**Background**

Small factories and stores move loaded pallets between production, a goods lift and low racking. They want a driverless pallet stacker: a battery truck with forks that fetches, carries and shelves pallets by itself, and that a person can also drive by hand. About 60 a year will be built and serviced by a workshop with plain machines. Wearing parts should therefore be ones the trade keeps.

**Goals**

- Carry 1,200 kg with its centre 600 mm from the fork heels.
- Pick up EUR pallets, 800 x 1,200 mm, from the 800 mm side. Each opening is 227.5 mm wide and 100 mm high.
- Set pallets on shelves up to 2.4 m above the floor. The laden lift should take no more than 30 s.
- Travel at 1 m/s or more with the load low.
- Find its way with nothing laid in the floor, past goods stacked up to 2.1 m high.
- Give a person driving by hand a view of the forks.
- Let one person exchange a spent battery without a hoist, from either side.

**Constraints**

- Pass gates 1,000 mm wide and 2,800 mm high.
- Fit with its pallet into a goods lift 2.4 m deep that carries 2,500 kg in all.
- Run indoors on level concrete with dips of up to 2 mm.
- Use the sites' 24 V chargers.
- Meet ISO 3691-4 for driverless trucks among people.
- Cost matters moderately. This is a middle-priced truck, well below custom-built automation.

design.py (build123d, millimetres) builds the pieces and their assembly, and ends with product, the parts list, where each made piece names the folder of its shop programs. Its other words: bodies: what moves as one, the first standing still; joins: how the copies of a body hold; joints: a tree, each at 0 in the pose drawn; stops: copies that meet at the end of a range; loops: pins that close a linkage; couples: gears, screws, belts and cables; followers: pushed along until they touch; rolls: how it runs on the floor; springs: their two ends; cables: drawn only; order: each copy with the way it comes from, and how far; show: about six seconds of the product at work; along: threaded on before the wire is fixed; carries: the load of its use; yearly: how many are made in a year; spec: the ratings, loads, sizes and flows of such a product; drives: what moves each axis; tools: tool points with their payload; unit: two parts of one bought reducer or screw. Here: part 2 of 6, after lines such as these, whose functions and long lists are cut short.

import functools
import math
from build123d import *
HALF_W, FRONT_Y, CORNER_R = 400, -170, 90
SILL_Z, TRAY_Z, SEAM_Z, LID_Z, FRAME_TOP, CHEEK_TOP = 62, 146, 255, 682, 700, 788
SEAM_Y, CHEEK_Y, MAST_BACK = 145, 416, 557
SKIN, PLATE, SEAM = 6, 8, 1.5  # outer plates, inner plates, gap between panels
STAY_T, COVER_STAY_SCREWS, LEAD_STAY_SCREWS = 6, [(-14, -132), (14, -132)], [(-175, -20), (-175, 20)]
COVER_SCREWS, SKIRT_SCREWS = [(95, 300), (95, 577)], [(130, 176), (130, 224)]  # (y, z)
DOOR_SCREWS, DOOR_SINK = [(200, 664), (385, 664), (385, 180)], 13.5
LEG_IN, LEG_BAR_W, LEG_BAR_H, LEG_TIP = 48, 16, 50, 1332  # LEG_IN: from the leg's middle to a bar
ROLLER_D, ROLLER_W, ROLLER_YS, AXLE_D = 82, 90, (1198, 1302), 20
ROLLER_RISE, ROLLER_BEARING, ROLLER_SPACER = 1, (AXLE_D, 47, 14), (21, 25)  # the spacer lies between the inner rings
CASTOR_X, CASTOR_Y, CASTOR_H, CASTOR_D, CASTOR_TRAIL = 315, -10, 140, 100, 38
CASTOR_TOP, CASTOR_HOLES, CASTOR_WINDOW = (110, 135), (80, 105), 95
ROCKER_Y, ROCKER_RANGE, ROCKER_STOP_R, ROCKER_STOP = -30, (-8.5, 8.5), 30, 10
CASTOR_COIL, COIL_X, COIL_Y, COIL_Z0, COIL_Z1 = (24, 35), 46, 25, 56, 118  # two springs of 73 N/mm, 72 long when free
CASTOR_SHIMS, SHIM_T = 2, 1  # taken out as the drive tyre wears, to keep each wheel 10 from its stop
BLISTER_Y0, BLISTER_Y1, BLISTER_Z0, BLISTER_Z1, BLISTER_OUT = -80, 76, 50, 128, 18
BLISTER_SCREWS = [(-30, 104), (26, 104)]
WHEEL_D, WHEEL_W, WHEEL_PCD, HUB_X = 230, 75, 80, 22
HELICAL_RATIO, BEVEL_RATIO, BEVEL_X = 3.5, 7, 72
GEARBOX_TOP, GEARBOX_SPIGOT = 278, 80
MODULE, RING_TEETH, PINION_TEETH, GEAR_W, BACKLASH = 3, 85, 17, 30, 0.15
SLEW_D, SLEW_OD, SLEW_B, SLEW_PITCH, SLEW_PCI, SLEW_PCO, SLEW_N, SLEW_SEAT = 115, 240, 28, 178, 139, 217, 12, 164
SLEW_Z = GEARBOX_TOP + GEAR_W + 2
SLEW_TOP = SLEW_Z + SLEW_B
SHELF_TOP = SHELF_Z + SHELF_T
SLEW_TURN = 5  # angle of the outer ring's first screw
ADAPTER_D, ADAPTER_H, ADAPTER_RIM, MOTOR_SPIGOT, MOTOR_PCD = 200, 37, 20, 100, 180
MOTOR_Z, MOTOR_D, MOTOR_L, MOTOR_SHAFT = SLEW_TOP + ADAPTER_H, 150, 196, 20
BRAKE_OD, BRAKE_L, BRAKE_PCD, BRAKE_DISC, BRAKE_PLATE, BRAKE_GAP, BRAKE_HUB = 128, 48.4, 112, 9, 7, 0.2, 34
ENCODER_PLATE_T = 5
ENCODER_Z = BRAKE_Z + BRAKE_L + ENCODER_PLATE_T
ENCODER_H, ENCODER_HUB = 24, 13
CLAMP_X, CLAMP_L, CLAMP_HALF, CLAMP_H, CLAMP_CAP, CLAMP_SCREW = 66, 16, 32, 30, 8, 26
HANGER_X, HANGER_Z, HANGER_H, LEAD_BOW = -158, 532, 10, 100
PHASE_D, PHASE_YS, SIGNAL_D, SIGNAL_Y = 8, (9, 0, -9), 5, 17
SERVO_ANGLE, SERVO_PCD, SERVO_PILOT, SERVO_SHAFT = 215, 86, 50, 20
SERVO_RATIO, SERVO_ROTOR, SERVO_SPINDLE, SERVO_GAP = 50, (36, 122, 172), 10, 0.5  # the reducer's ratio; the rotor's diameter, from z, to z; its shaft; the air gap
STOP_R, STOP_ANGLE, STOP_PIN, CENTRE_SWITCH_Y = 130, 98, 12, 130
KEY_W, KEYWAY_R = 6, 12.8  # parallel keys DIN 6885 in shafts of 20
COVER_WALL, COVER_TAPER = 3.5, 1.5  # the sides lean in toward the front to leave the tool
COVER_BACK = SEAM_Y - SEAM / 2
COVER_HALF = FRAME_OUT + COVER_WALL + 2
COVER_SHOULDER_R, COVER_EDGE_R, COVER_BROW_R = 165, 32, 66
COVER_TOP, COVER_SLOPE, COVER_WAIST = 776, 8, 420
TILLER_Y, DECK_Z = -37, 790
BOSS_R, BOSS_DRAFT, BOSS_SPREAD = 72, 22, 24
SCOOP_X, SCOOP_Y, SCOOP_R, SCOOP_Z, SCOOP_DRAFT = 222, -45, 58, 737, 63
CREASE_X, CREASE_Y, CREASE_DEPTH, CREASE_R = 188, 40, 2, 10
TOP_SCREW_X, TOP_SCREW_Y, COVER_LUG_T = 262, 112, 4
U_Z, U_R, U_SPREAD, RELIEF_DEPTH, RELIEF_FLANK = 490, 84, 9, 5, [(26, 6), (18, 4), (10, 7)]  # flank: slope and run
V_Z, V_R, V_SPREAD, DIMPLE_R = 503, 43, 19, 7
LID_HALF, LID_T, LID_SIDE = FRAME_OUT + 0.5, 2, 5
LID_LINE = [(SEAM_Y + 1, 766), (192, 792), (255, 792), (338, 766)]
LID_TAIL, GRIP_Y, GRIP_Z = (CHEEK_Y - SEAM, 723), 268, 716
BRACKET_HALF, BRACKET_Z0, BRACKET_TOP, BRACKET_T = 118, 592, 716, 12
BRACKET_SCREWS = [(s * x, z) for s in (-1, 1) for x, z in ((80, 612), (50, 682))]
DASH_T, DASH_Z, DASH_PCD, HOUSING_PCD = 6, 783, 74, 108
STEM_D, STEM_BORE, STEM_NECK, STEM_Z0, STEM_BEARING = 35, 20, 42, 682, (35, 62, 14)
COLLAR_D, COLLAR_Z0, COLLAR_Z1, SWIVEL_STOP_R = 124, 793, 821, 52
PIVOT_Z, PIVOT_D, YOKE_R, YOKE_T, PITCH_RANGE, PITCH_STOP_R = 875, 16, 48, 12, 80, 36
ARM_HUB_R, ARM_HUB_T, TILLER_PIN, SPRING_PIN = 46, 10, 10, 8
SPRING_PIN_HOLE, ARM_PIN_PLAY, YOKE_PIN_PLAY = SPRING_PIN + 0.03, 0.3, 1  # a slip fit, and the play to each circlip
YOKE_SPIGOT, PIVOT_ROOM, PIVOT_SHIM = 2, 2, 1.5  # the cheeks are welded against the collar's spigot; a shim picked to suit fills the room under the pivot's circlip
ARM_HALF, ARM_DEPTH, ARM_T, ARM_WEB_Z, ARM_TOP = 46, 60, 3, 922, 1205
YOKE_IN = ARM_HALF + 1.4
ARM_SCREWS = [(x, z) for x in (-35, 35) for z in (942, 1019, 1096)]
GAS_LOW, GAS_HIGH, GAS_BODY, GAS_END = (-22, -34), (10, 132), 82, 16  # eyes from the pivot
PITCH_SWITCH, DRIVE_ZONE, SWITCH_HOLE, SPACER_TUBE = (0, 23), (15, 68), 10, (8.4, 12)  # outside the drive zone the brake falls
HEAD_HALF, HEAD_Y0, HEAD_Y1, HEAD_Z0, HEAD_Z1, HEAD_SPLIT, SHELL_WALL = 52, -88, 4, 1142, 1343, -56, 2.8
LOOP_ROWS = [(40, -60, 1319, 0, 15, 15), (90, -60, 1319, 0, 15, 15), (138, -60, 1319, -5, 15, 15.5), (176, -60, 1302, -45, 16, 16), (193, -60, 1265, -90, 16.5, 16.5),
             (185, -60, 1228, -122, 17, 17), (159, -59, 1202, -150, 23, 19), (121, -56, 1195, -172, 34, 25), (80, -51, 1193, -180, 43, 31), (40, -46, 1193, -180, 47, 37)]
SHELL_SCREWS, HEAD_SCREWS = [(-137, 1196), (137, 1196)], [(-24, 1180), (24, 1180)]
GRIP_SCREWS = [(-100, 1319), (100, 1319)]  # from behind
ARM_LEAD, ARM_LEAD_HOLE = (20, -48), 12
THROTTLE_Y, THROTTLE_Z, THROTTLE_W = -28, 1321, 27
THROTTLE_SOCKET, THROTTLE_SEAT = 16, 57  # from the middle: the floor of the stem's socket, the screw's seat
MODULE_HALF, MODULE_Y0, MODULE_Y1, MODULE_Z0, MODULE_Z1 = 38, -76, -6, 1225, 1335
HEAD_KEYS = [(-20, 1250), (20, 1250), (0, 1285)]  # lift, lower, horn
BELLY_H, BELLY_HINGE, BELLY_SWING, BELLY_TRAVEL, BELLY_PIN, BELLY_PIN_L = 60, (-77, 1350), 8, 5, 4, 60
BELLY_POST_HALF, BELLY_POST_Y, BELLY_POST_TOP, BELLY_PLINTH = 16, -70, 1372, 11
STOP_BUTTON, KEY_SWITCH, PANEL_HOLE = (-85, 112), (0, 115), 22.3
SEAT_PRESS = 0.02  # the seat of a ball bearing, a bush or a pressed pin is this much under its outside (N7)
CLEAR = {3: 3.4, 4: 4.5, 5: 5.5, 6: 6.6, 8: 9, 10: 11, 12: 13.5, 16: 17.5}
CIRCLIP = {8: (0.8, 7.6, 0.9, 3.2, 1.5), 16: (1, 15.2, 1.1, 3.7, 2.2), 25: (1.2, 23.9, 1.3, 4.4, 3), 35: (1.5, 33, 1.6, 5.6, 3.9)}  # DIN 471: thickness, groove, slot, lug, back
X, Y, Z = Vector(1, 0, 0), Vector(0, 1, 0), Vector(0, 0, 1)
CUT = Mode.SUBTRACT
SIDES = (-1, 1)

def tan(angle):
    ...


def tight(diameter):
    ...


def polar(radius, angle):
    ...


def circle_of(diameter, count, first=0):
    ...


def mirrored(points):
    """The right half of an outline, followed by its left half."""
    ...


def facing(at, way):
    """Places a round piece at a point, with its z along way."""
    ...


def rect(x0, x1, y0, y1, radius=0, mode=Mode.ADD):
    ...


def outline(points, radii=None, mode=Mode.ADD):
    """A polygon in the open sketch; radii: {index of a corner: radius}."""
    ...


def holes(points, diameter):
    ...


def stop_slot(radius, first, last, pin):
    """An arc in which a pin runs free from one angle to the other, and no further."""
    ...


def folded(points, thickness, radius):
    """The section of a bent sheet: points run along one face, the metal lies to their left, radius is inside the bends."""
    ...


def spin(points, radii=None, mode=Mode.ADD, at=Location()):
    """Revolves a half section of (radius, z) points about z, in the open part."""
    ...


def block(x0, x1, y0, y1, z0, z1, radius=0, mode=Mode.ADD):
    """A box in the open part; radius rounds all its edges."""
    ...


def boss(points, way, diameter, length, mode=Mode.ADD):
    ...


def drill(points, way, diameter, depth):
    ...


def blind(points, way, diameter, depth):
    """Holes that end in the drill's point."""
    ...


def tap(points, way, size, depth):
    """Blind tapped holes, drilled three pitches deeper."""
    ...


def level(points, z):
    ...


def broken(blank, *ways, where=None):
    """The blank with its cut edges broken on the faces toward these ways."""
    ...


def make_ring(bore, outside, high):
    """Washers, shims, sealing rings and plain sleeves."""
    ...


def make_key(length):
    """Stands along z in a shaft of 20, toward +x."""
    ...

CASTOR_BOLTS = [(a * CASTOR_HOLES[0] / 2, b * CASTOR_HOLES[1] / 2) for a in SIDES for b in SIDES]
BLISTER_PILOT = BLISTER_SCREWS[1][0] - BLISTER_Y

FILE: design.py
def make_castor_blister():
    """Drawn about its middle, standing out along z from the skirt."""
    half = (BLISTER_Y1 - BLISTER_Y0) / 2
    with BuildPart() as blister:
        for out, shrink in ((0, 0), (0.6 * BLISTER_OUT, 5), (0.9 * BLISTER_OUT, 13), (BLISTER_OUT, 22)):
            with BuildSketch(Plane.XY.offset(out)):
                outline(mirrored([(half - shrink, BLISTER_Z0 + shrink / 8), (half - 20 - shrink, BLISTER_Z1 - shrink)]), {0: 8, 1: 22, 2: 22, 3: 8})
        loft()
        block(-54, 54, BLISTER_Z0 - 10, 91, -10, BLISTER_OUT - 7, 4, CUT)
        drill([(s * BLISTER_PILOT, BLISTER_SCREWS[0][1], 0) for s in SIDES], Z, 3.4, 12)
    return blister.part


def right_door_blank():
    with BuildPart() as door:
        with BuildSketch():
            rect(SEAM_Y + SEAM / 2, CHEEK_Y - SEAM, TRAY_Z + SEAM, LID_Z, 2)
        extrude(amount=SKIN)
        with Locations(*level(DOOR_SCREWS, SKIN)):
            CounterSinkHole(CLEAR[6] / 2, DOOR_SINK / 2, counter_sink_angle=90)
    return door.part


def make_right_door():
    return broken(right_door_blank(), Z, -Z)


def left_door_blank():
    with BuildPart() as door:
        add(mirror(right_door_blank(), Plane.YZ, mode=Mode.PRIVATE))
    return door.part


def make_left_door():
    return broken(left_door_blank(), Z, -Z)


def make_load_roller():
    bore, seat, wide = 20, tight(ROLLER_BEARING[1]), ROLLER_BEARING[2]
    with BuildPart() as roller:
        spin([(seat / 2, 0), (ROLLER_D / 2, 0), (ROLLER_D / 2, ROLLER_W), (seat / 2, ROLLER_W), (seat / 2, ROLLER_W - wide), (bore, ROLLER_W - wide), (bore, wide), (seat / 2, wide)], {1: 3, 2: 3})
    return roller.part


def make_load_axle():
    half, screw, r = LEG_IN + LEG_BAR_W, LEG_IN + LEG_BAR_W / 2, AXLE_D / 2 - 0.01
    end = [(r, screw - 5), (r - 1, screw - 5), (r - 1, screw + 5), (r, screw + 5), (r, half - 1), (r - 1, half), (0, half)]  # a set screw stands in each groove
    with BuildPart() as axle:
        spin([*[(a, -b) for a, b in reversed(end)], *end])
    return axle.part


def make_roller_spacer():
    return make_ring(*ROLLER_SPACER, ROLLER_W - 2 * ROLLER_BEARING[2])


def make_castor_top():
    with BuildPart() as top:
        with BuildSketch(Plane.XY.offset(CASTOR_H - 6)):
            RectangleRounded(*CASTOR_TOP, 10)
            holes(CASTOR_BOLTS, CLEAR[10])
        extrude(amount=6)
        spin([(0, CASTOR_H - 26), (18, CASTOR_H - 26), (18, CASTOR_H - 22), (10, CASTOR_H - 22), (10, CASTOR_H - 14), (38, CASTOR_H - 14), (38, CASTOR_H - 6), (0, CASTOR_H - 6)])  # race and king pin
    return top.part


def make_castor_shim():
    with BuildPart() as shim:
        with BuildSketch():
            RectangleRounded(*CASTOR_TOP, 10)
            holes(CASTOR_BOLTS, CLEAR[10])
        extrude(amount=SHIM_T)
    return shim.part


ROCKER_PLANE, COILS = Plane((0, ROCKER_Y, CASTOR_D / 2), Y, X), [(s * COIL_X, COIL_Y) for s in SIDES]


def make_castor_fork():
    under, top = COIL_Z1 + 0.05, CASTOR_H - 14.05
    with BuildPart() as fork:
        with BuildSketch(ROCKER_PLANE):
            outline([(-16, -14), (16, -14), (34, under - CASTOR_D / 2), (-16, under - CASTOR_D / 2)], {0: 12, 1: 12})
            holes([(0, 0)], 14.1)
            stop_slot(ROCKER_STOP_R, *[90 + end for end in ROCKER_RANGE], ROCKER_STOP)
        extrude(amount=33, both=True)
        block(-27.1, 27.1, -60, 60, 0, under, mode=CUT)
        with BuildSketch(Plane.XY.offset(under)):
            rect(-33, 33, ROCKER_Y - 16, COIL_Y)
            SlotCenterPoint((0, COIL_Y), COILS[1], CASTOR_COIL[1] + 1)
        extrude(amount=5)
        boss([(0, 0, under)], Z, 76, top - under)
        boss(level(COILS, under), -Z, CASTOR_COIL[0] - 2, 5)
        drill([(0, 0, under)], Z, 20.1, top - under)
    return fork.part


def make_castor_rocker():
    reach = CASTOR_TRAIL - ROCKER_Y
    with BuildPart() as rocker:
        with BuildSketch(ROCKER_PLANE):
            outline([(-12, -12), (reach + 14, -12), (reach + 14, 12), (20, 12), (9, ROCKER_STOP_R + 10), (-12, ROCKER_STOP_R + 10)], {0: 10, 1: 10, 2: 10, 4: 6, 5: 6})
        extrude(amount=27, both=True)
        with BuildSketch(Plane.XY.offset(COIL_Z0)):
            SlotCenterPoint((0, COIL_Y), COILS[1], CASTOR_COIL[1] + 1)
        extrude(amount=-6)
        block(-21, 21, -60, 90, 0, CASTOR_H, mode=CUT)
        boss(level(COILS, COIL_Z0), Z, CASTOR_COIL[0] - 2, 5)
        boss([(-33, ROCKER_Y, CASTOR_D / 2)], X, 14, 66)
        boss([(-33, ROCKER_Y, CASTOR_D / 2 + ROCKER_STOP_R)], X, ROCKER_STOP, 66)
        boss([(-27, CASTOR_TRAIL, CASTOR_D / 2)], X, 15, 54)
    return rocker.part


def make_castor_wheel():
    with BuildPart() as wheel:
        half = [(7.55, 20.9), (18, 20.9), (20, 12), (36, 12), (38, 20), (CASTOR_D / 2, 20)]
        spin([*half, *[(r, -z) for r, z in reversed(half)]], {5: 4, 6: 4})
    return wheel.part


# ---------------------------------------------------------------- Drive cover and battery lid

def falls(depth, radius):
    """How far a round edge still stands back from its flank, depth behind the front."""
    return radius - math.sqrt(radius**2 - (radius - depth) ** 2) if depth < radius else 0


def cover_top(y):
    return COVER_TOP - (COVER_BACK - y) * tan(COVER_SLOPE)


TOP_WAY = Vector(0, *polar(1, 90 + COVER_SLOPE))
TOP_SCREWS = [(s * TOP_SCREW_X, TOP_SCREW_Y, cover_top(TOP_SCREW_Y)) for s in SIDES]


def cover_section(depth, inset, low):
    """The cover's outline across y: upright to the waist, then leaning in to a round top edge."""
    y = FRONT_Y + inset + depth
    flank = COVER_HALF - inset - (COVER_BACK - y) * tan(COVER_TAPER)
    hip, shoulder = flank - falls(depth, CORNER_R - inset), flank - falls(depth, COVER_SHOULDER_R - inset)
    top = cover_top(y) - inset - falls(depth, COVER_BROW_R - inset)
    r = COVER_EDGE_R - inset * (1 - falls(depth, COVER_BROW_R - inset) / (COVER_BROW_R - inset))
    rise = (top - r - COVER_WAIST) / 3
    lean = (hip - shoulder) / (2 * rise)
    crown = shoulder - lean * r - r
    edges = [Edge.make_line((-hip, y, low), (hip, y, low)), Edge.make_line((crown, y, top), (-crown, y, top))]
    for s in SIDES:
        at = lambda x, z: Vector(s * x, y, z)
        edges += [Edge.make_line(at(hip, low), at(hip, COVER_WAIST)),
                  Edge.make_bezier(at(hip, COVER_WAIST), at(hip, COVER_WAIST + rise), at(shoulder + lean * rise, top - r - rise), at(shoulder, top - r)),
                  Edge.make_bezier(at(shoulder, top - r), at(shoulder - lean * 0.55 * r, top - 0.45 * r), at(crown + 0.55 * r, top), at(crown, top))]
    return Wire(edges)


def tongue(radius, spread, length):
    """A round tip about the origin, whose flanks spread toward +y."""
    x, y = polar(radius, -spread)
    wide = x + (length - y) * tan(spread)
    return Wire([Edge.make_three_point_arc((-x, y), (0, -radius), (x, y)), Edge.make_line((x, y), (wide, length)), Edge.make_line((wide, length), (-wide, length)), Edge.make_line((-wide, length), (-x, y))])


def drafted(plane, radius, spread, length, draft, low, high):
    return Solid.make_loft([plane.offset(h) * tongue(radius + h * tan(draft), spread, length) for h in (low, high)], ruled=True)


def relief_flank(inset):
    """(out, up) from the edge of the relief's floor, inset under the skin; the flank rounds off toward the front."""
    corners, before = [], 0
    at = Vector(0, 0)
    for slope, run in RELIEF_FLANK:
        corners.append(at + Vector(*polar(inset / math.cos(math.radians((slope - before) / 2)), (slope + before) / 2 - 90)))
        at, before = at + Vector(run, run * tan(slope)), slope
    return [(p.X, p.Y) for p in corners + [at + Vector(*polar(inset, before - 90))]]


@functools.cache
def cover_body(inset, low, back, high):
    """The cover as a solid, inset behind its outer skin."""
    wall = lambda draft: inset / math.cos(math.radians(draft))
    depths = [(COVER_SHOULDER_R - inset) * (1 - math.cos(math.radians(angle))) for angle in range(0, 91, 5)]
    flank, relief = relief_flank(inset), lambda z: Plane((0, FRONT_Y + RELIEF_DEPTH, z), X, -Y)
    u_shape = Solid.make_loft([relief(U_Z).offset(up) * tongue(U_R + out, U_SPREAD, 260) for out, up in flank], ruled=True)
    v_shape = Solid.make_loft([relief(V_Z).offset(up) * tongue(V_R - out, V_SPREAD, 280) for out, up in [(flank[0][0] - 1 / tan(RELIEF_FLANK[0][0]), flank[0][1] - 1), *flank[1:]]], ruled=True)
    with BuildPart() as body:
        add(Solid.make_loft([cover_section(d, inset, low) for d in depths]))
        add(Solid.make_loft([cover_section(d, inset, low) for d in (depths[-1], back - FRONT_Y - inset)], ruled=True))
        for s in SIDES:  # a scoop in the top on each side, and a crease from it to the back edge
            boss([Vector(s * CREASE_X, CREASE_Y, cover_top(CREASE_Y)) + TOP_WAY * (CREASE_R - CREASE_DEPTH)], TOP_WAY.cross(X), 2 * (CREASE_R + inset), back - CREASE_Y + 10, CUT)
            floor = Plane((s * SCOOP_X, SCOOP_Y, SCOOP_Z), -X, (0, -tan(2), 1)).offset(-inset)
            add(drafted(floor, SCOOP_R + wall(SCOOP_DRAFT) - inset * tan(SCOOP_DRAFT), 7, 170, SCOOP_DRAFT, 0, 48), mode=CUT)
        add(u_shape.cut(v_shape), mode=CUT)  # the U, with the V standing in it
        spin([(0, flank[0][1]), *[(DIMPLE_R + out, up) for out, up in flank], (0, flank[-1][1])], mode=CUT, at=relief(V_Z).location)
        add(drafted(Plane((0, TILLER_Y, DECK_Z)), BOSS_R - wall(BOSS_DRAFT), BOSS_SPREAD, back - TILLER_Y, -BOSS_DRAFT, -62, high - DECK_Z))
    return body.part


COVER_TOOL = (COVER_WALL, SEAM_Z - 20, COVER_BACK + 15, DECK_Z + 10)


def make_drive_cover():
    with BuildPart() as cover:
        add(cover_body(0, SEAM_Z, COVER_BACK, DECK_Z))
        add(cover_body(*COVER_TOOL), mode=CUT)
        drill([(-HALF_W, y, z) for y, z in COVER_SCREWS], X, CLEAR[6], 2 * HALF_W)
        drill([(0, FRONT_Y, V_Z)], Y, CLEAR[6], 12)
        drill([TOP_WAY + p for p in TOP_SCREWS], -TOP_WAY, CLEAR[6], 8)
    return cover.part


def make_battery_lid():
    with BuildPart() as lid:
        extrude(folded(LID_LINE[::-1], LID_T, 8), 2 * LID_HALF, Z)
    return lid.part


def make_lid_side():
    with BuildPart() as plate:
        with BuildSketch():
            outline([(LID_LINE[0][0], LID_Z), *LID_LINE, LID_TAIL, (LID_TAIL[0], LID_Z)], {2: 10, 3: 10, 5: 10})
            rect(GRIP_Y - 34, GRIP_Y + 34, GRIP_Z - 12, GRIP_Z + 12, 8, CUT)
        extrude(amount=LID_SIDE)
    return plate.part


# ---------------------------------------------------------------- Traction and steering

AXLE_Z = WHEEL_D / 2
ON_AXLE = facing((0, 0, AXLE_Z), X)
HELICAL_Z0, HELICAL_Z1 = 244, 262
INPUT_R = BEVEL_X / (1 + HELICAL_RATIO)
CROWN_R, BEVEL_R = 63, 63 / BEVEL_RATIO
WHEEL_BEARINGS = [(35, 72, 44, 62), (30, 62, 102, 119)]  # taper rollers 30207 and 30206: bore, outside, from x, to x
INPUT_TOP, INPUT_COLLAR, COUPLING_L = MOTOR_Z - 6, HELICAL_Z1 + 7, 36


def make_gearbox_housing():
    with BuildPart() as case:
        boss([(0, 0, 234)], Z, 180, GEARBOX_TOP - 234)
        boss([(BEVEL_X, 0, 234)], Z, 128, GEARBOX_TOP - 236)
        boss([(0, 0, GEARBOX_TOP)], Z, GEARBOX_SPIGOT - 0.04, 6)
        spin([(0, 41), (46, 41), (48, 56), (74, 56), (74, 106), (44, 108), (40, 125), (0, 125)], {3: 8, 4: 8}, at=ON_AXLE)
        block(44, 102, -42, 42, AXLE_Z + 30, 240, 10)
        boss([(81, 0, AXLE_Z - 78)], Z, 16, 8)  # drain plug
        boss([(BEVEL_X + 20, 38, 252)], Y, 12, 30)  # breather
        drill([(BEVEL_X, 0, HELICAL_Z0 - 2)], Z, 2 * (BEVEL_X - INPUT_R) + 4, HELICAL_Z1 - HELICAL_Z0 + 4)
        drill([(0, 0, HELICAL_Z0 - 2)], Z, 36.1, 50)
        drill([(0, 0, INPUT_COLLAR - 0.05)], Z, 48.1, 8.1)  # the input's bearing
        drill([(BEVEL_X, 0, AXLE_Z + 40)], Z, 25.1, 95)
        (_, big, x0, x1), (_, small, x2, x3) = WHEEL_BEARINGS
        spin([(0, 40), (20.05, 40), (20.05, x0), (big / 2, x0), (big / 2, x1), (CROWN_R + 3, x1), (CROWN_R + 3, x2 - 2), (small / 2, x2 - 2), (small / 2, x3), (20, x3), (20, x3 + 1), (0, x3 + 1)], mode=CUT, at=ON_AXLE)
        drill(level(circle_of(SLEW_PCI, SLEW_N), GEARBOX_TOP), -Z, 8, 12)
    return case.part


def make_gearbox_input():
    """The helical pinion; its socket takes the motor's keyed shaft."""
    with BuildPart() as shaft:  # the gearbox's teeth are drawn as pitch faces
        spin([(0, HELICAL_Z0), (INPUT_R - 0.1, HELICAL_Z0), (INPUT_R - 0.1, HELICAL_Z1 + 3), (18, HELICAL_Z1 + 3), (18, INPUT_COLLAR), (24, INPUT_COLLAR), (24, INPUT_COLLAR + 8), (18, INPUT_COLLAR + 8), (18, INPUT_TOP), (0, INPUT_TOP)])
        drill([(0, 0, INPUT_TOP)], -Z, MOTOR_SHAFT, COUPLING_L)
        block(0, KEYWAY_R, -KEY_W / 2, KEY_W / 2, INPUT_TOP - COUPLING_L, INPUT_TOP, mode=CUT)
    return shaft.part


def make_bevel_shaft():
    wheel, top = BEVEL_X - INPUT_R - 0.1, AXLE_Z + CROWN_R
    with BuildPart() as shaft:
        spin([(0, top - 18), (BEVEL_R * (1 - 18 / CROWN_R), top - 18), (BEVEL_R, top), (BEVEL_R, top + 6), (12.5, top + 6), (12.5, HELICAL_Z0), (wheel, HELICAL_Z0), (wheel, HELICAL_Z1), (0, HELICAL_Z1)])
    return shaft.part


def make_wheel_shaft():
    """Along z: the hub flange, both bearing seats and the crown wheel."""
    (big, _, x0, x1), (small, _, x2, x3) = WHEEL_BEARINGS
    face = BEVEL_X + BEVEL_R + 0.1
    with BuildPart() as shaft:
        spin([(0, HUB_X - 10), (24.97, HUB_X - 10), (24.97, HUB_X), (52, HUB_X), (52, HUB_X + 14), (20, HUB_X + 14), (20, x0), (big / 2, x0), (big / 2, x1), (21, x1), (21, face + 3), (CROWN_R - 18, face + 3),
              (CROWN_R - 18, face - 18 / BEVEL_RATIO), (CROWN_R, face), (CROWN_R, x2 - 6), (19, x2 - 6), (19, x2), (small / 2, x2), (small / 2, x3), (0, x3)])
        drill(level(circle_of(WHEEL_PCD, 5), HUB_X), Z, 10, 14)
    return shaft.part


def make_taper_bearing(bore, outside, x0, x1):
    with BuildPart() as bearing:
        spin([(bore / 2 + 0.03, 0.05), (outside / 2, 0.05), (outside / 2, x1 - x0 - 3), (outside / 2 - 5, x1 - x0 - 3), (outside / 2 - 8, x1 - x0 - 0.05), (bore / 2 + 0.03, x1 - x0 - 0.05)])
    return bearing.part


def make_drive_wheel():
    half, rim = WHEEL_W / 2, WHEEL_D / 2 - 20
    with BuildPart() as wheel:
        spin([(25, HUB_X - 12), (rim - 10, HUB_X - 12), (rim - 8, -half), (rim, -half), (rim, half), (rim - 8, half), (rim - 10, HUB_X), (25, HUB_X)], {1: 6, 6: 6})
        drill(level(circle_of(WHEEL_PCD, 5), 0), Z, CLEAR[10], HUB_X)
    return wheel.part


def make_drive_tyre():
    half, rim = WHEEL_W / 2, WHEEL_D / 2 - 20
    with BuildPart() as tyre:
        spin([(rim, -half), (WHEEL_D / 2, 2 - half), (WHEEL_D / 2, half - 2), (rim, half)], {1: 5, 2: 5})
    return tyre.part


def gear_outline(teeth):
    """Involute teeth at 20 degrees, the first one on +x."""
    pitch = MODULE * teeth / 2
    base, root, tip = pitch * math.cos(math.radians(20)), pitch - 1.25 * MODULE, pitch + MODULE
    involute = lambda r: math.degrees(math.tan(a := math.acos(min(base / r, 1))) - a)
    half = lambda r: math.degrees((math.pi * MODULE / 2 - BACKLASH) / (2 * pitch)) + involute(pitch) - involute(r)
    start = max(base, root)
    radii = (start, (start + tip) / 2, tip)
    edges = []
    for k in range(teeth):
        at, step = 360 * k / teeth, 360 / teeth
        for s in SIDES:
            edges.append(Edge.make_three_point_arc(*[polar(r, at + s * half(r)) for r in radii]))
            if start > root:
                edges.append(Edge.make_line(polar(root, at + s * half(start)), polar(start, at + s * half(start))))
        edges += [Edge.make_line(polar(tip, at - half(tip)), polar(tip, at + half(tip))), Edge.make_line(polar(root, at + half(start)), polar(root, at + step - half(start)))]
    return Face(Wire(edges))


def ring_gear_blank():
    tip, seat = MODULE * (RING_TEETH + 2) / 2, SLEW_Z - GEARBOX_TOP
    return [(GEARBOX_SPIGOT / 2 + 1, 0), (tip, 0), (tip, GEAR_W), (SLEW_SEAT / 2, GEAR_W), (SLEW_SEAT / 2, seat), (SLEW_D / 2 - 0.02, seat), (SLEW_D / 2 - 0.02, seat + 4), (SLEW_D / 2 - 1, seat + 5),
            (GEARBOX_SPIGOT / 2, seat + 5), (GEARBOX_SPIGOT / 2, 1)]


def make_ring_gear():
    with BuildPart() as gear:
        extrude(Rot(0, 0, SERVO_ANGLE) * gear_outline(RING_TEETH), GEAR_W, Z)
        spin([*ring_gear_blank()[3:-1], (GEARBOX_SPIGOT / 2, GEAR_W)])  # seat and spigot for the slewing bearing
        spin([(0, 0), (GEARBOX_SPIGOT / 2 + 1, 0), (GEARBOX_SPIGOT / 2, 1), (GEARBOX_SPIGOT / 2, GEAR_W), (0, GEAR_W)], mode=CUT)
        drill(level(circle_of(SLEW_PCI, SLEW_N), 0), Z, CLEAR[8], GEAR_W + 2)
    return gear.part


def make_steering_pinion():
    with BuildPart() as pinion:
        extrude(gear_outline(PINION_TEETH), GEAR_W, Z)
        spin([(0, 0), (SERVO_SHAFT / 2, 0), (SERVO_SHAFT / 2, GEAR_W - 0.6), (SERVO_SHAFT / 2 + 0.6, GEAR_W), (0, GEAR_W)], mode=CUT)
        block(0, KEYWAY_R, -KEY_W / 2, KEY_W / 2, 0, GEAR_W, mode=CUT)
    return pinion.part


def make_slew_outer_ring():
    p, r, h, c = SLEW_PITCH / 2 + 0.05, SLEW_OD / 2 - 0.02, 8, SLEW_B / 2
    with BuildPart() as ring:
        spin([(p, 0), (r - 1, 0), (r, 1), (r, SLEW_B - 1), (r - 1, SLEW_B), (p, SLEW_B), (p, c + h), (p + h, c), (p, c - h)])
        drill(level(circle_of(SLEW_PCO, SLEW_N, SLEW_TURN), 0), Z, CLEAR[8], SLEW_B)
        drill(level(circle_of(SLEW_PCO, SLEW_N, SLEW_TURN), 0), Z, 14, 8.6)
    return ring.part


def make_slew_inner_ring():
    p, h, c = SLEW_PITCH / 2, 8, SLEW_B / 2
    with BuildPart() as ring:  # the row of crossed rollers is one ridge on this ring
        spin([(SLEW_D / 2, 0), (p, 0), (p, c - h), (p + h, c), (p, c + h), (p, SLEW_B), (SLEW_D / 2, SLEW_B)])
        drill(level(circle_of(SLEW_PCI, SLEW_N), 0), Z, CLEAR[8], SLEW_B)
    return ring.part


ADAPTER_SINK, STOP_LUG_Z, STOP_LUG_IN = 8.5, ADAPTER_H - ADAPTER_RIM / 2, 18
CENTRE_SWITCH_Z = SLEW_TOP + STOP_LUG_Z - STOP_PIN / 2 - 1
MOTOR_SCREWS = circle_of(MOTOR_PCD, 4, 45)


def adapter_blank():
    neck, bore = ADAPTER_H - ADAPTER_RIM, MOTOR_SPIGOT / 2
    return [(bore, -5), (SLEW_D / 2 - 1, -5), (SLEW_D / 2 - 0.02, -4), (SLEW_D / 2 - 0.02, 0), (SLEW_SEAT / 2, 0), (SLEW_SEAT / 2, neck), (ADAPTER_D / 2, neck), (ADAPTER_D / 2, ADAPTER_H), (bore + 1, ADAPTER_H), (bore, ADAPTER_H - 1)]


def make_motor_adapter():
    with BuildPart() as adapter:
        spin(adapter_blank())
        drill(level(circle_of(SLEW_PCI, SLEW_N), 0), Z, CLEAR[8], ADAPTER_H)
        drill(level(circle_of(SLEW_PCI, SLEW_N), ADAPTER_H), -Z, 14, ADAPTER_SINK)
        drill(level(MOTOR_SCREWS, ADAPTER_H), -Z, 8, ADAPTER_RIM)
        blind([(0, ADAPTER_D / 2, STOP_LUG_Z)], -Y, tight(STOP_PIN), STOP_LUG_IN + 1)
    return adapter.part


BRAKE_SCREWS = circle_of(BRAKE_PCD, 3, 90)
ENCODER_SCREWS, HUB_NECK = [(-36, 0), (36, 0)], 7
TERMINAL_X, TERMINAL_TOP = 102, 150


def make_motor_stator():
    r = MOTOR_D / 2
    with BuildPart() as stator:
        spin([(12.55, -4), (MOTOR_SPIGOT / 2 - 0.02, -4), (MOTOR_SPIGOT / 2 - 0.02, 0), (ADAPTER_D / 2, 0), (ADAPTER_D / 2, 12), (r - 6, 12), (r - 6, MOTOR_L - 20), (r, MOTOR_L - 20), (r, MOTOR_L), (12.55, MOTOR_L),
              (12.55, MOTOR_L - 18), (48, MOTOR_L - 18), (48, MOTOR_L - 46), (40.5, MOTOR_L - 46), (40.5, 44), (48, 44), (48, 16), (12.55, 16)])
        with BuildSketch(Plane.XY.offset(26)):  # cooling ribs
            with PolarLocations(r - 4, 24, 7.5):
                Rectangle(8, 4)
        extrude(amount=MOTOR_L - 46)
        block(r - 12, TERMINAL_X, -32, 32, 90, TERMINAL_TOP, 5)
        drill(level(MOTOR_SCREWS, 0), Z, CLEAR[8], 12)
        drill(level(BRAKE_SCREWS, MOTOR_L), -Z, 6, 12)
    return stator.part


BRAKE_KEY_Z, COUPLING_KEY_Z = MOTOR_L + 11, -23

def make_motor_rotor():
    r, low, top = MOTOR_SHAFT / 2 - 0.01, INPUT_TOP - COUPLING_L + 2 - MOTOR_Z, ENCODER_Z - MOTOR_Z + ENCODER_HUB + HUB_NECK
    with BuildPart() as rotor:
        spin([(0, low), (r, low), (r, -5), (12.5, -5), (12.5, 16.1), (16, 16.1), (16, 44), (40, 44), (40, MOTOR_L - 46), (16, MOTOR_L - 46), (16, MOTOR_L - 18.1), (12.5, MOTOR_L - 18.1), (12.5, MOTOR_L), (r, MOTOR_L),
              (r, MOTOR_L + 24), (5, MOTOR_L + 24), (5, top), (0, top)])
        add([Pos(0, 0, BRAKE_KEY_Z) * make_key(18), Pos(0, 0, COUPLING_KEY_Z) * make_key(25)])  # its two keys come fitted, and are one piece with it
    return rotor.part


def make_brake_body():
    low = BRAKE_DISC + BRAKE_PLATE + BRAKE_GAP
    with BuildPart() as body:
        spin([(BRAKE_HUB / 2 + 0.5, low), (BRAKE_OD / 2, low), (BRAKE_OD / 2, BRAKE_L - 1.3), (BRAKE_OD / 2 - 1.3, BRAKE_L), (40, BRAKE_L), (40, BRAKE_L - 0.8), (BRAKE_HUB / 2 + 0.5, BRAKE_L - 0.8)])
        boss(level(BRAKE_SCREWS, 0), Z, 10, low + 1)  # spacer sleeves
        drill(level(BRAKE_SCREWS, 0), Z, 6.4, BRAKE_L)
    return body.part


def make_brake_plate():
    with BuildPart() as plate:
        with BuildSketch(Plane.XY.offset(BRAKE_DISC)):
            Circle(BRAKE_OD / 2 - 0.5)
            holes([(0, 0)], BRAKE_HUB + 1)
            holes(BRAKE_SCREWS, 10.4)
        extrude(amount=BRAKE_PLATE)
    return plate.part


def make_brake_disc():
    with BuildPart() as disc:
        spin([(MOTOR_SHAFT / 2, 0), (50, 0), (50, BRAKE_DISC), (BRAKE_HUB / 2, BRAKE_DISC), (BRAKE_HUB / 2, 20), (MOTOR_SHAFT / 2, 20)])
        block(0, KEYWAY_R, -KEY_W / 2, KEY_W / 2, 0, 20, mode=CUT)
    return disc.part


def clamp_screws(x, y=0):
    return [(x, y + s * CLAMP_SCREW) for s in SIDES]


def make_encoder_plate():
    with BuildPart() as plate:
        with BuildSketch():
            Circle(BRAKE_OD / 2 + 1)
            rect(0, CLAMP_X + CLAMP_L / 2, -CLAMP_HALF, CLAMP_HALF, 4)
            holes([(0, 0)], 30)
            holes(BRAKE_SCREWS, CLEAR[6])
            holes(ENCODER_SCREWS, 4)
            holes(clamp_screws(CLAMP_X), 5)
        extrude(amount=ENCODER_PLATE_T)
    return plate.part


def lead_clamp(high):
    """Half a clamp under its parting face. Its grooves are 0.4 tight on the leads, and flare at both ends."""
    grooves, half = [*[(y, PHASE_D) for y in PHASE_YS], *[(s * SIGNAL_Y, SIGNAL_D) for s in SIDES]], CLAMP_L / 2
    with BuildPart() as clamp:
        with BuildSketch():
            RectangleRounded(CLAMP_L, 2 * CLAMP_HALF, 3)
            holes(clamp_screws(0), CLEAR[5])
        extrude(amount=-high)
        for y, d in grooves:
            spin([(0, -half), (d / 2 + 0.2, -half), (d / 2 - 0.2, 2 - half), (d / 2 - 0.2, half - 2), (d / 2 + 0.2, half), (0, half)], mode=CUT, at=facing((0, y, 0), X))
    return clamp.part


def make_lead_post():
    return lead_clamp(CLAMP_H)


def make_lead_hanger():
    return lead_clamp(HANGER_H)


def make_lead_cap():
    return lead_clamp(CLAMP_CAP)


def make_lead_stay():
    back, half, toe = HANGER_X + HANGER_H + STAY_T, CLAMP_HALF + 3, LEAD_STAY_SCREWS[0][0] - 12
    with BuildPart() as stay:
        extrude(Plane.XZ.offset(half) * folded([(toe, SHELF_TOP), (back, SHELF_TOP), (back, HANGER_Z + CLAMP_L / 2)], STAY_T, STAY_T), 2 * half, Y)
        drill([(x, y, HANGER_Z) for x, y in clamp_screws(back)], -X, 5, STAY_T)
        drill(level(LEAD_STAY_SCREWS, SHELF_TOP), Z, CLEAR[6], STAY_T)
    return stay.part


@functools.cache
def make_sensor_case(diameter, high, hub, ears):
    """A hollow-shaft encoder's case, with two ears."""
    with BuildPart() as case:
        with BuildSketch():
            SlotCenterToCenter(2 * ears, 12)
            holes([(-ears, 0), (ears, 0)], CLEAR[4])
        extrude(amount=3)
        spin([(0, 0), (diameter / 2, 0), (diameter / 2, high), (0, high)], {2: 2})
        drill([(0, 0, 0)], Z, hub + 0.1, high)
        drill([(0, 0, 4)], Z, hub + 10.1, 4.1)
    return case.part


def make_encoder_case():
    """Shut on top, where the leads pass; a hole in its side lets a key reach the hub's screw."""
    with BuildPart() as case:
        add(make_sensor_case(58, ENCODER_H, 16, ENCODER_SCREWS[1][0]))
        boss([(0, 0, ENCODER_H)], -Z, 20, 2)
        drill([(0, 0, ENCODER_HUB)], Z, 22, HUB_NECK + 2)
        drill([(0, 0, ENCODER_HUB + HUB_NECK / 2)], Y, 4, 30)
    return case.part


@functools.cache
def make_sensor_hub(bore, hub, high):
    with BuildPart() as disc:
        spin([(bore / 2, 0.5), (hub / 2, 0.5), (hub / 2, 4.05), (hub / 2 + 5, 4.05), (hub / 2 + 5, 8.05), (hub / 2, 8.05), (hub / 2, high + HUB_NECK), (bore / 2, high + HUB_NECK)])
        drill([(0, 0, high + HUB_NECK / 2)], Y, 3, hub / 2)
    return disc.part


SERVO_H, PINION_Z = 235, GEARBOX_TOP - SHELF_TOP
CARRIER_TOP, SUN_L, SPINDLE_TOP, ROTOR_COLLAR = 30, 8, 215, 10


def make_servo_case():
    """Planetary reducer, brushless motor and encoder cap, on a round flange."""
    diameter, low, high = SERVO_ROTOR
    with BuildPart() as case:
        spin([(12.55, -8), (SERVO_PILOT / 2 - 0.02, -8), (SERVO_PILOT / 2 - 0.02, 0), (50, 0), (50, 10), (35, 10), (35, 92), (33, 92), (33, 98), (36, 98), (36, 200), (31, 202), (31, SERVO_H), (0, SERVO_H),
              (0, CARRIER_TOP + 0.1), (24, CARRIER_TOP + 0.1), (24, 17.9), (12.55, 17.9)], {12: 4})
        drill(level(circle_of(SERVO_PCD, 4, 45), 0), Z, CLEAR[6], 10)
        drill([(0, 0, CARRIER_TOP)], Z, SERVO_SPINDLE + 0.1, SPINDLE_TOP + 1 - CARRIER_TOP)
        drill([(0, 0, low - ROTOR_COLLAR - 0.1)], Z, diameter + 2 * SERVO_GAP, high - low + 2 * ROTOR_COLLAR + 0.2)
    return case.part


def make_servo_rotor():
    """Its shaft ends below as the reducer's sun, inside the planet carrier, and turns the encoder above."""
    diameter, low, high = SERVO_ROTOR
    with BuildPart() as rotor:  # the reducer's two planetary stages are left out
        boss([(0, 0, CARRIER_TOP - SUN_L)], Z, SERVO_SPINDLE, SPINDLE_TOP - CARRIER_TOP + SUN_L)
        boss([(0, 0, low - ROTOR_COLLAR)], Z, SERVO_SPINDLE + 6, high - low + 2 * ROTOR_COLLAR)
        boss([(0, 0, low)], Z, diameter, high - low)
    return rotor.part


def make_servo_shaft():
    """The reducer's output, with its planet carrier."""
    with BuildPart() as shaft:
        spin([(0, PINION_Z + 0.5), (SERVO_SHAFT / 2 - 0.01, PINION_Z + 0.5), (SERVO_SHAFT / 2 - 0.01, PINION_Z + GEAR_W), (12.5, PINION_Z + GEAR_W), (12.5, 18), (23.9, 18), (23.9, CARRIER_TOP), (0, CARRIER_TOP)])
        add(Pos(0, 0, PINION_Z + GEAR_W / 2) * make_key(25))
        drill([(0, 0, PINION_Z)], Z, 6, 16)
        drill([(0, 0, CARRIER_TOP)], -Z, SERVO_SPINDLE + 0.2, SUN_L + 0.2)
    return shaft.part


# ---------------------------------------------------------------- Tiller

HOUSING_SCREWS = circle_of(HOUSING_PCD, 4, 45)
DASH_SCREWS = circle_of(DASH_PCD, 3, 30)
SWIVEL_SENSOR_EARS = 44
LOW_BEARING_Z, HIGH_BEARING_Z = BRACKET_TOP + 4, DASH_Z - STEM_BEARING[2]


def make_tiller_shelf():
    with BuildPart() as shelf:  # about the tiller's axis
        with BuildSketch():
            outline(mirrored([(70, -70), (BRACKET_HALF, 10), (BRACKET_HALF, SEAM_Y - TILLER_Y)]), {0: 15, 5: 15})
            holes([(0, 0)], 54)
            holes(HOUSING_SCREWS, 8)
            holes([(s * SWIVEL_SENSOR_EARS, 0) for s in SIDES], 4)
        extrude(amount=BRACKET_T)
    return shelf.part


def make_bracket_back():
    with BuildPart() as plate:
        with BuildSketch():
            rect(-BRACKET_HALF, BRACKET_HALF, BRACKET_Z0, BRACKET_TOP - BRACKET_T)
            holes(BRACKET_SCREWS, CLEAR[8])
        extrude(amount=PLATE)
    return plate.part


def make_bracket_web():
    top, back = BRACKET_TOP - BRACKET_T, SEAM_Y - PLATE
    with BuildPart() as web:
        with BuildSketch():
            outline([(back, top), (-10, top), (-10, top - 15), (back - 15, BRACKET_Z0 + 6), (back, BRACKET_Z0 + 6)])
        extrude(amount=PLATE)
    return web.part


def housing_blank():
    seat, high = (STEM_BEARING[1] - SEAT_PRESS) / 2, DASH_Z - BRACKET_TOP
    low = LOW_BEARING_Z - BRACKET_TOP + STEM_BEARING[2]
    return [(seat + 0.6, 0), (63, 0), (63, 12), (43, 12), (43, high), (seat + 0.6, high), (seat, high - 0.6), (seat, high - STEM_BEARING[2]), (seat - 3, high - STEM_BEARING[2]), (seat - 3, low), (seat, low), (seat, 0.6)]


def make_tiller_housing():
    with BuildPart() as housing:
        spin(housing_blank())
        drill(level(HOUSING_SCREWS, 0), Z, CLEAR[8], 12)
        tap(level(DASH_SCREWS, DASH_Z - BRACKET_TOP), -Z, 5, 12)
    return housing.part


def make_dash_plate():
    """Closes the cover's boss; drawn about the tiller's axis."""
    with BuildPart() as dash:
        with BuildSketch():
            add(Face(tongue(BOSS_R - COVER_WALL - 0.6, BOSS_SPREAD, COVER_BACK - TILLER_Y)))
            holes([(0, 0)], 54)
            holes(DASH_SCREWS, CLEAR[5])
            holes([(x, y - TILLER_Y) for x, y in (STOP_BUTTON, KEY_SWITCH)], PANEL_HOLE)
            stop_slot(SWIVEL_STOP_R, 0, 180, TILLER_PIN)
        extrude(amount=DASH_T)
    return dash.part


def make_tiller_stem():
    r, (_, groove, slot, *_) = STEM_D / 2 - 0.005, CIRCLIP[STEM_D]
    with BuildPart() as stem:
        spin([(STEM_BORE / 2, STEM_Z0), (r - 1, STEM_Z0), (r, STEM_Z0 + 1), (r, LOW_BEARING_Z - slot), (groove / 2, LOW_BEARING_Z - slot), (groove / 2, LOW_BEARING_Z), (r, LOW_BEARING_Z), (r, DASH_Z),
              (STEM_NECK / 2 - 0.05, DASH_Z), (STEM_NECK / 2 - 0.05, COLLAR_Z1 - 1), (STEM_NECK / 2 - 1, COLLAR_Z1), (STEM_BORE / 2, COLLAR_Z1)])
    return stem.part


def make_tiller_collar():
    r, high = COLLAR_D / 2, COLLAR_Z1 - COLLAR_Z0
    with BuildPart() as collar:
        spin([(STEM_NECK / 2, 0), (r, 0), (r, 10), (r - 2, 10), (r - 2, 14), (r, 14), (r, high - 1), (r - 1, high), (YOKE_IN, high), (YOKE_IN, high + YOKE_SPIGOT), (STEM_NECK / 2, high + YOKE_SPIGOT)])
        blind([(0, SWIVEL_STOP_R, 0)], Z, tight(TILLER_PIN), 15)
    return collar.part


def make_yoke_cheek():
    """About the tiller's pivot."""
    foot = COLLAR_Z1 - PIVOT_Z
    with BuildPart() as cheek:
        with BuildSketch():
            Circle(YOKE_R)
            outline(mirrored([(YOKE_R - 8, foot), (YOKE_R, foot + 8), (YOKE_R, 0)]))
            holes([(0, 0)], PIVOT_D)
            holes([(PITCH_STOP_R, 0)], tight(TILLER_PIN))
            holes([PITCH_SWITCH], 8)
            holes([GAS_LOW], SPRING_PIN_HOLE)
        extrude(amount=YOKE_T)
    return cheek.part


def make_arm_hub():
    """About the pivot, behind a cheek of the yoke: it takes the bush and the stop pin. The switch sees metal only in the drive zone, so one that fails brakes the truck."""
    half, top, nose, switch_r = ARM_DEPTH / 2, ARM_WEB_Z - PIVOT_Z, 24, PITCH_SWITCH[1]
    beyond = math.degrees(SWITCH_HOLE / 2 / switch_r)
    with BuildPart() as hub:
        with BuildSketch():
            Circle(ARM_HUB_R)
            outline([(0, 0), polar(70, -PITCH_RANGE - 25), (70, -70), (70, top), (0, top)], mode=Mode.INTERSECT)
            Circle(nose)
            outline([(-nose, 0), (half, 0), (half, top), (-half, top), (-half, top - 6), (-nose, top - 20)])
            holes([(0, 0)], tight(PIVOT_D + 2))
            stop_slot(PITCH_STOP_R, -PITCH_RANGE, 0, TILLER_PIN)
            holes([polar(switch_r, 90 - pitch - s * beyond) for s, pitch in zip(SIDES, DRIVE_ZONE)], SWITCH_HOLE)
        extrude(amount=ARM_HUB_T)
    return hub.part


def make_tiller_arm():
    """A channel above its pivot, with the web to the front."""
    half, top, foot = ARM_DEPTH / 2, ARM_TOP - PIVOT_Z, ARM_WEB_Z - PIVOT_Z
    with BuildPart() as arm:
        extrude(Pos(0, 0, foot) * folded([(-ARM_HALF, half), (-ARM_HALF, -half), (ARM_HALF, -half), (ARM_HALF, half)], ARM_T, ARM_T), top - foot, Z)
        drill([(-ARM_HALF, *GAS_HIGH)], X, SPRING_PIN_HOLE, 2 * ARM_HALF)
        block(-10, 10, -half, ARM_T - half, foot, foot + 25, mode=CUT)  # room for the gas spring
        drill([(x, -half, z - PIVOT_Z) for x, z in ARM_SCREWS], Y, CLEAR[4], ARM_T)
        drill([(x, -half, z - PIVOT_Z) for x, z in HEAD_SCREWS], Y, CLEAR[5], ARM_T)
    return arm.part


ARM_COVER_Z = ARM_WEB_Z + 4


def make_arm_cover():
    half, inside, low = ARM_DEPTH / 2, ARM_HALF - ARM_T - 0.3, ARM_COVER_Z - PIVOT_Z
    posts, (lead_x, lead_y) = [(x, ARM_T - half, z - PIVOT_Z) for x, z in ARM_SCREWS], ARM_LEAD
    with BuildPart() as cover:
        block(-inside, inside, half - 3, half, low, HEAD_Z0 - PIVOT_Z - 1)
        boss(posts, Y, 9.6, ARM_DEPTH - ARM_T - 1)
        drill(posts, Y, 3.4, 16)
        block(lead_x - 10, lead_x + 10, lead_y - TILLER_Y - 10, half, low, low + 3)  # a rib whose grommet grips the head's lead
        drill([(lead_x, lead_y - TILLER_Y, low)], Z, ARM_LEAD_HOLE, 3)
    return cover.part


UPPER_PIN_SEAT, LOWER_PIN_SEAT = ARM_HALF + ARM_PIN_PLAY, YOKE_IN + YOKE_T + YOKE_PIN_PLAY


def clipped_pin(seat):
    """About its middle, with a circlip's groove outside each cheek."""
    r, (_, groove, slot, *_) = SPRING_PIN / 2, CIRCLIP[SPRING_PIN]
    end = [(r, seat), (groove / 2, seat), (groove / 2, seat + slot), (r, seat + slot), (r, seat + 2.2), (r - 0.8, seat + 3), (0, seat + 3)]
    with BuildPart() as pin:
        spin([*[(a, -b) for a, b in reversed(end)], *end])
    return pin.part


def make_upper_spring_pin():
    return clipped_pin(UPPER_PIN_SEAT)


def make_lower_spring_pin():
    return clipped_pin(LOWER_PIN_SEAT)


def make_pivot_pin():
    r, grip, (_, groove, slot, *_) = PIVOT_D / 2 - 0.02, 2 * (YOKE_IN + YOKE_T) + PIVOT_ROOM, CIRCLIP[PIVOT_D]
    with BuildPart() as pin:
        spin([(0, -3), (11, -3), (12, -2), (12, 0), (r, 0), (r, grip), (groove / 2, grip), (groove / 2, grip + slot), (r, grip + slot), (r, grip + 3.4), (r - 0.6, grip + 4), (0, grip + 4)])
    return pin.part


def make_pivot_bush():
    with BuildPart() as bush:
        spin([(8, -8), (8.6, -8), (9, -7.2), (9, 0), (12, 0), (12, 1), (8, 1)])
    return bush.part


def gas_eye():
    with BuildPart() as eye:  # about its pin, which runs along x; the neck points to +z
        boss([(-3, 0, 0)], X, SPRING_PIN + 6, 6)
        block(-3, 3, -4.8, 4.8, 0, GAS_END)
        drill([(-3, 0, 0)], X, SPRING_PIN + 0.1, 6)
    return eye.part


def make_gas_tube():
    with BuildPart() as tube:
        add(gas_eye())
        spin([(0, GAS_END), (7.5, GAS_END), (7.5, GAS_END + GAS_BODY), (3.05, GAS_END + GAS_BODY), (3.05, GAS_END + 6), (0, GAS_END + 6)], {1: 2.5, 2: 1.5})
    return tube.part


def make_gas_rod():
    with BuildPart() as rod:
        add(gas_eye())
        boss([(0, 0, GAS_END)], Z, 6, GAS_BODY + 2)
    return rod.part


def make_long_spacer():
    return make_ring(*SPACER_TUBE, YOKE_IN - 3.4)


def make_short_spacer():
    return make_ring(*SPACER_TUBE, ARM_HALF - ARM_T - 3.4)


def head_skin(inset):
    rims = [Plane((x, y, z), (-math.sin(math.radians(a)), 0, math.cos(math.radians(a))), (math.cos(math.radians(a)), 0, math.sin(math.radians(a))))
            * Wire([Edge.make_ellipse(high - inset, deep - inset) if high > deep else Edge.make_circle(high - inset)]) for x, y, z, a, high, deep in LOOP_ROWS]
    loop = Solid.make_loft(rims)
    with BuildPart() as skin:
        block(inset - HEAD_HALF, HEAD_HALF - inset, HEAD_Y0 + inset, HEAD_Y1 - inset, HEAD_Z0 + inset, HEAD_Z1 - inset, 9 - inset)
        add([loop, loop.mirror(Plane.YZ)])
    return skin.part


@functools.cache
def head_body():
    """Both shells as one solid, with ribs round the module, screw bosses, and the ways for arm, throttles and belly button."""
    with BuildPart() as hollow:
        add(head_skin(SHELL_WALL))
        for low, high in ((ARM_TOP + 0.3, ARM_TOP + 3.3), (MODULE_Z0 - 3, MODULE_Z0), (1266, 1269), (MODULE_Z1 + 0.3, HEAD_Z1)):
            block(SHELL_WALL - HEAD_HALF - 1, HEAD_HALF - SHELL_WALL + 1, HEAD_Y0, HEAD_Y1, low, high, mode=CUT)
        drill([(x, HEAD_Y0 - 9, z) for x, z in SHELL_SCREWS + GRIP_SCREWS], Y, 14, 90)
        drill([(x, HEAD_Y0, z) for x, z in HEAD_SCREWS], Y, 15, 25)
    with BuildPart() as head:
        add(head_skin(0))
        add(hollow.part, mode=CUT)
        block(-ARM_HALF - 0.3, ARM_HALF + 0.3, TILLER_Y - ARM_DEPTH / 2, TILLER_Y + ARM_DEPTH / 2 + 0.3, HEAD_Z0 - 5, ARM_TOP + 0.3, mode=CUT)
        block(-30, 30, -66, -16, ARM_TOP, MODULE_Z0, mode=CUT)
        block(-MODULE_HALF - 0.3, MODULE_HALF + 0.3, MODULE_Y0 - 0.3, MODULE_Y1 + 0.3, MODULE_Z0, MODULE_Z1 + 0.3, mode=CUT)
        drill([(-HEAD_HALF - 1, THROTTLE_Y, THROTTLE_Z)], X, 12.5, 2 * HEAD_HALF + 2)
        drill([(0, HEAD_SPLIT, MODULE_Z1)], Z, 12.6, 10)
        with BuildSketch(Plane.XY.offset(HEAD_Z1)):  # a plinth shuts the gap under the belly button
            for inset, mode in ((0, Mode.ADD), (SHELL_WALL, CUT)):
                outline(mirrored([(42.5 - inset, BELLY_POST_Y + 1), (42.5 - inset, -7 - inset)]), {1: 15 - inset, 2: 15 - inset}, mode)
        extrude(amount=BELLY_PLINTH)
    return head.part


def make_front_shell():
    front = BELLY_HINGE[0] - 5.5
    with BuildPart() as shell:
        add(head_body())
        split(bisect_by=Plane.XZ.offset(-HEAD_SPLIT), keep=Keep.TOP)
        with BuildSketch(Plane.YZ):  # the belly button's hinge post
            outline([(front, HEAD_Z1 - 2), (BELLY_POST_Y, HEAD_Z1 - 2), (BELLY_POST_Y, BELLY_POST_TOP), (front + 6, BELLY_POST_TOP), (front, BELLY_HINGE[1] + 4)])
            holes([BELLY_HINGE], BELLY_PIN)
        extrude(amount=BELLY_POST_HALF, both=True)
        for screws, size, seat in ((SHELL_SCREWS, 4, HEAD_SPLIT - 8), (HEAD_SCREWS, 5, TILLER_Y - ARM_DEPTH / 2 - 9)):
            drill([(x, HEAD_Y0 - 1, z) for x, z in screws], Y, CLEAR[size], 40)
            drill([(x, seat, z) for x, z in screws], -Y, 9.5, 30)
        drill([(x, HEAD_SPLIT, z) for x, z in GRIP_SCREWS], -Y, 3.4, 14)
    return shell.part


def make_back_shell():
    with BuildPart() as shell:
        add(head_body())
        split(bisect_by=Plane.XZ.offset(-HEAD_SPLIT), keep=Keep.BOTTOM)
        drill([(x, HEAD_SPLIT, z) for x, z in SHELL_SCREWS], Y, 3.4, 16)
        drill([(x, HEAD_SPLIT, z) for x, z in GRIP_SCREWS], Y, CLEAR[4], 4)
        drill([(x, HEAD_SPLIT + 4, z) for x, z in GRIP_SCREWS], Y, 9.5, 12)
        drill([(x, MODULE_Y1, z) for x, z in HEAD_KEYS], Y, 24.6, 12)
    return shell.part


def make_tiller_module():
    with BuildPart() as case:
        block(-MODULE_HALF, MODULE_HALF, MODULE_Y0, MODULE_Y1, MODULE_Z0, MODULE_Z1, 2)
        boss([(x, MODULE_Y1, z) for x, z in HEAD_KEYS], Y, 24, 12)
        drill([(-MODULE_HALF, THROTTLE_Y, THROTTLE_Z)], X, 16.1, 2 * MODULE_HALF)
        drill([(-4.05, THROTTLE_Y, THROTTLE_Z)], X, 20.1, 8.1)
        drill([(0, HEAD_SPLIT, MODULE_Z1)], -Z, 12.1, 30)
        drill([(0, HEAD_SPLIT, MODULE_Z1 - 20)], -Z, 16.1, 10 + BELLY_TRAVEL)
    return case.part


def d_shaft(z0, z1, diameter, mode=Mode.ADD):
    add(Solid.make_cylinder(diameter / 2, z1 - z0, Plane.XY.offset(z0)) - Pos(diameter / 2 - 1.5, -10, z0) * Solid.make_box(5, 20, z1 - z0), mode=mode)


def make_throttle_rotor():
    with BuildPart() as rotor:
        spin([(0, -MODULE_HALF), (8, -MODULE_HALF), (8, -4), (10, -4), (10, 4), (8, 4), (8, MODULE_HALF), (0, MODULE_HALF)])
        for s in SIDES:
            d_shaft(*sorted((s * THROTTLE_SOCKET, s * MODULE_HALF)), 12, CUT)
            drill([(0, 0, s * THROTTLE_SOCKET)], -s * Z, 5, 12)
    return rotor.part


def make_throttle():
    """A thumb rocker on its stem, along z."""
    inner = HEAD_HALF + 1
    with BuildPart() as paddle:
        with BuildSketch(Plane.XY.offset(inner)):
            outline([(-10, -36), (12, -36), (20, 0), (12, 36), (-10, 36), (-10, 20), (-12, 0), (-10, -20)], {0: 6, 1: 8, 2: 20, 3: 8, 4: 6})
        extrude(amount=THROTTLE_W)
        fillet(paddle.faces().sort_by(Axis.Z)[-1].edges(), 3)
        d_shaft(THROTTLE_SOCKET, inner, 11.8)
        drill([(0, 0, THROTTLE_SOCKET)], Z, CLEAR[5], THROTTLE_SEAT)
        drill([(0, 0, THROTTLE_SEAT)], Z, 9.5, THROTTLE_W)
    return paddle.part


BELLY_Z, BELLY_SPRING, BELLY_COIL = HEAD_Z1 + 0.5, 18, (18.4, 21.2)
BELLY_SEAT, BELLY_AXIS = HEAD_Z1 + BELLY_SPRING, Axis((0, *BELLY_HINGE), X)


def make_belly_plunger():
    with BuildPart() as plunger:
        spin([(0, MODULE_Z1 - 30), (8, MODULE_Z1 - 30), (8, MODULE_Z1 - 20), (6, MODULE_Z1 - 20), (6, BELLY_SEAT), (0, BELLY_SEAT)], {4: 5})
    return plunger.part


def belly_skin(inset):
    middle = (HEAD_Y0 + HEAD_Y1) / 2 - 3
    with BuildPart() as skin:
        for up, half_x, half_y, corner in ((0, 47, 43, 14), (0.45, 47, 42, 18), (0.72, 43, 37, 22), (0.9, 35, 28, 20), (1, 22, 15, 12)):
            with BuildSketch(Plane.XY.offset(BELLY_Z + up * (BELLY_H - inset))):
                rect(inset - half_x, half_x - inset, middle - half_y + inset, middle + half_y - inset, corner - inset)
        loft()
    return skin.part
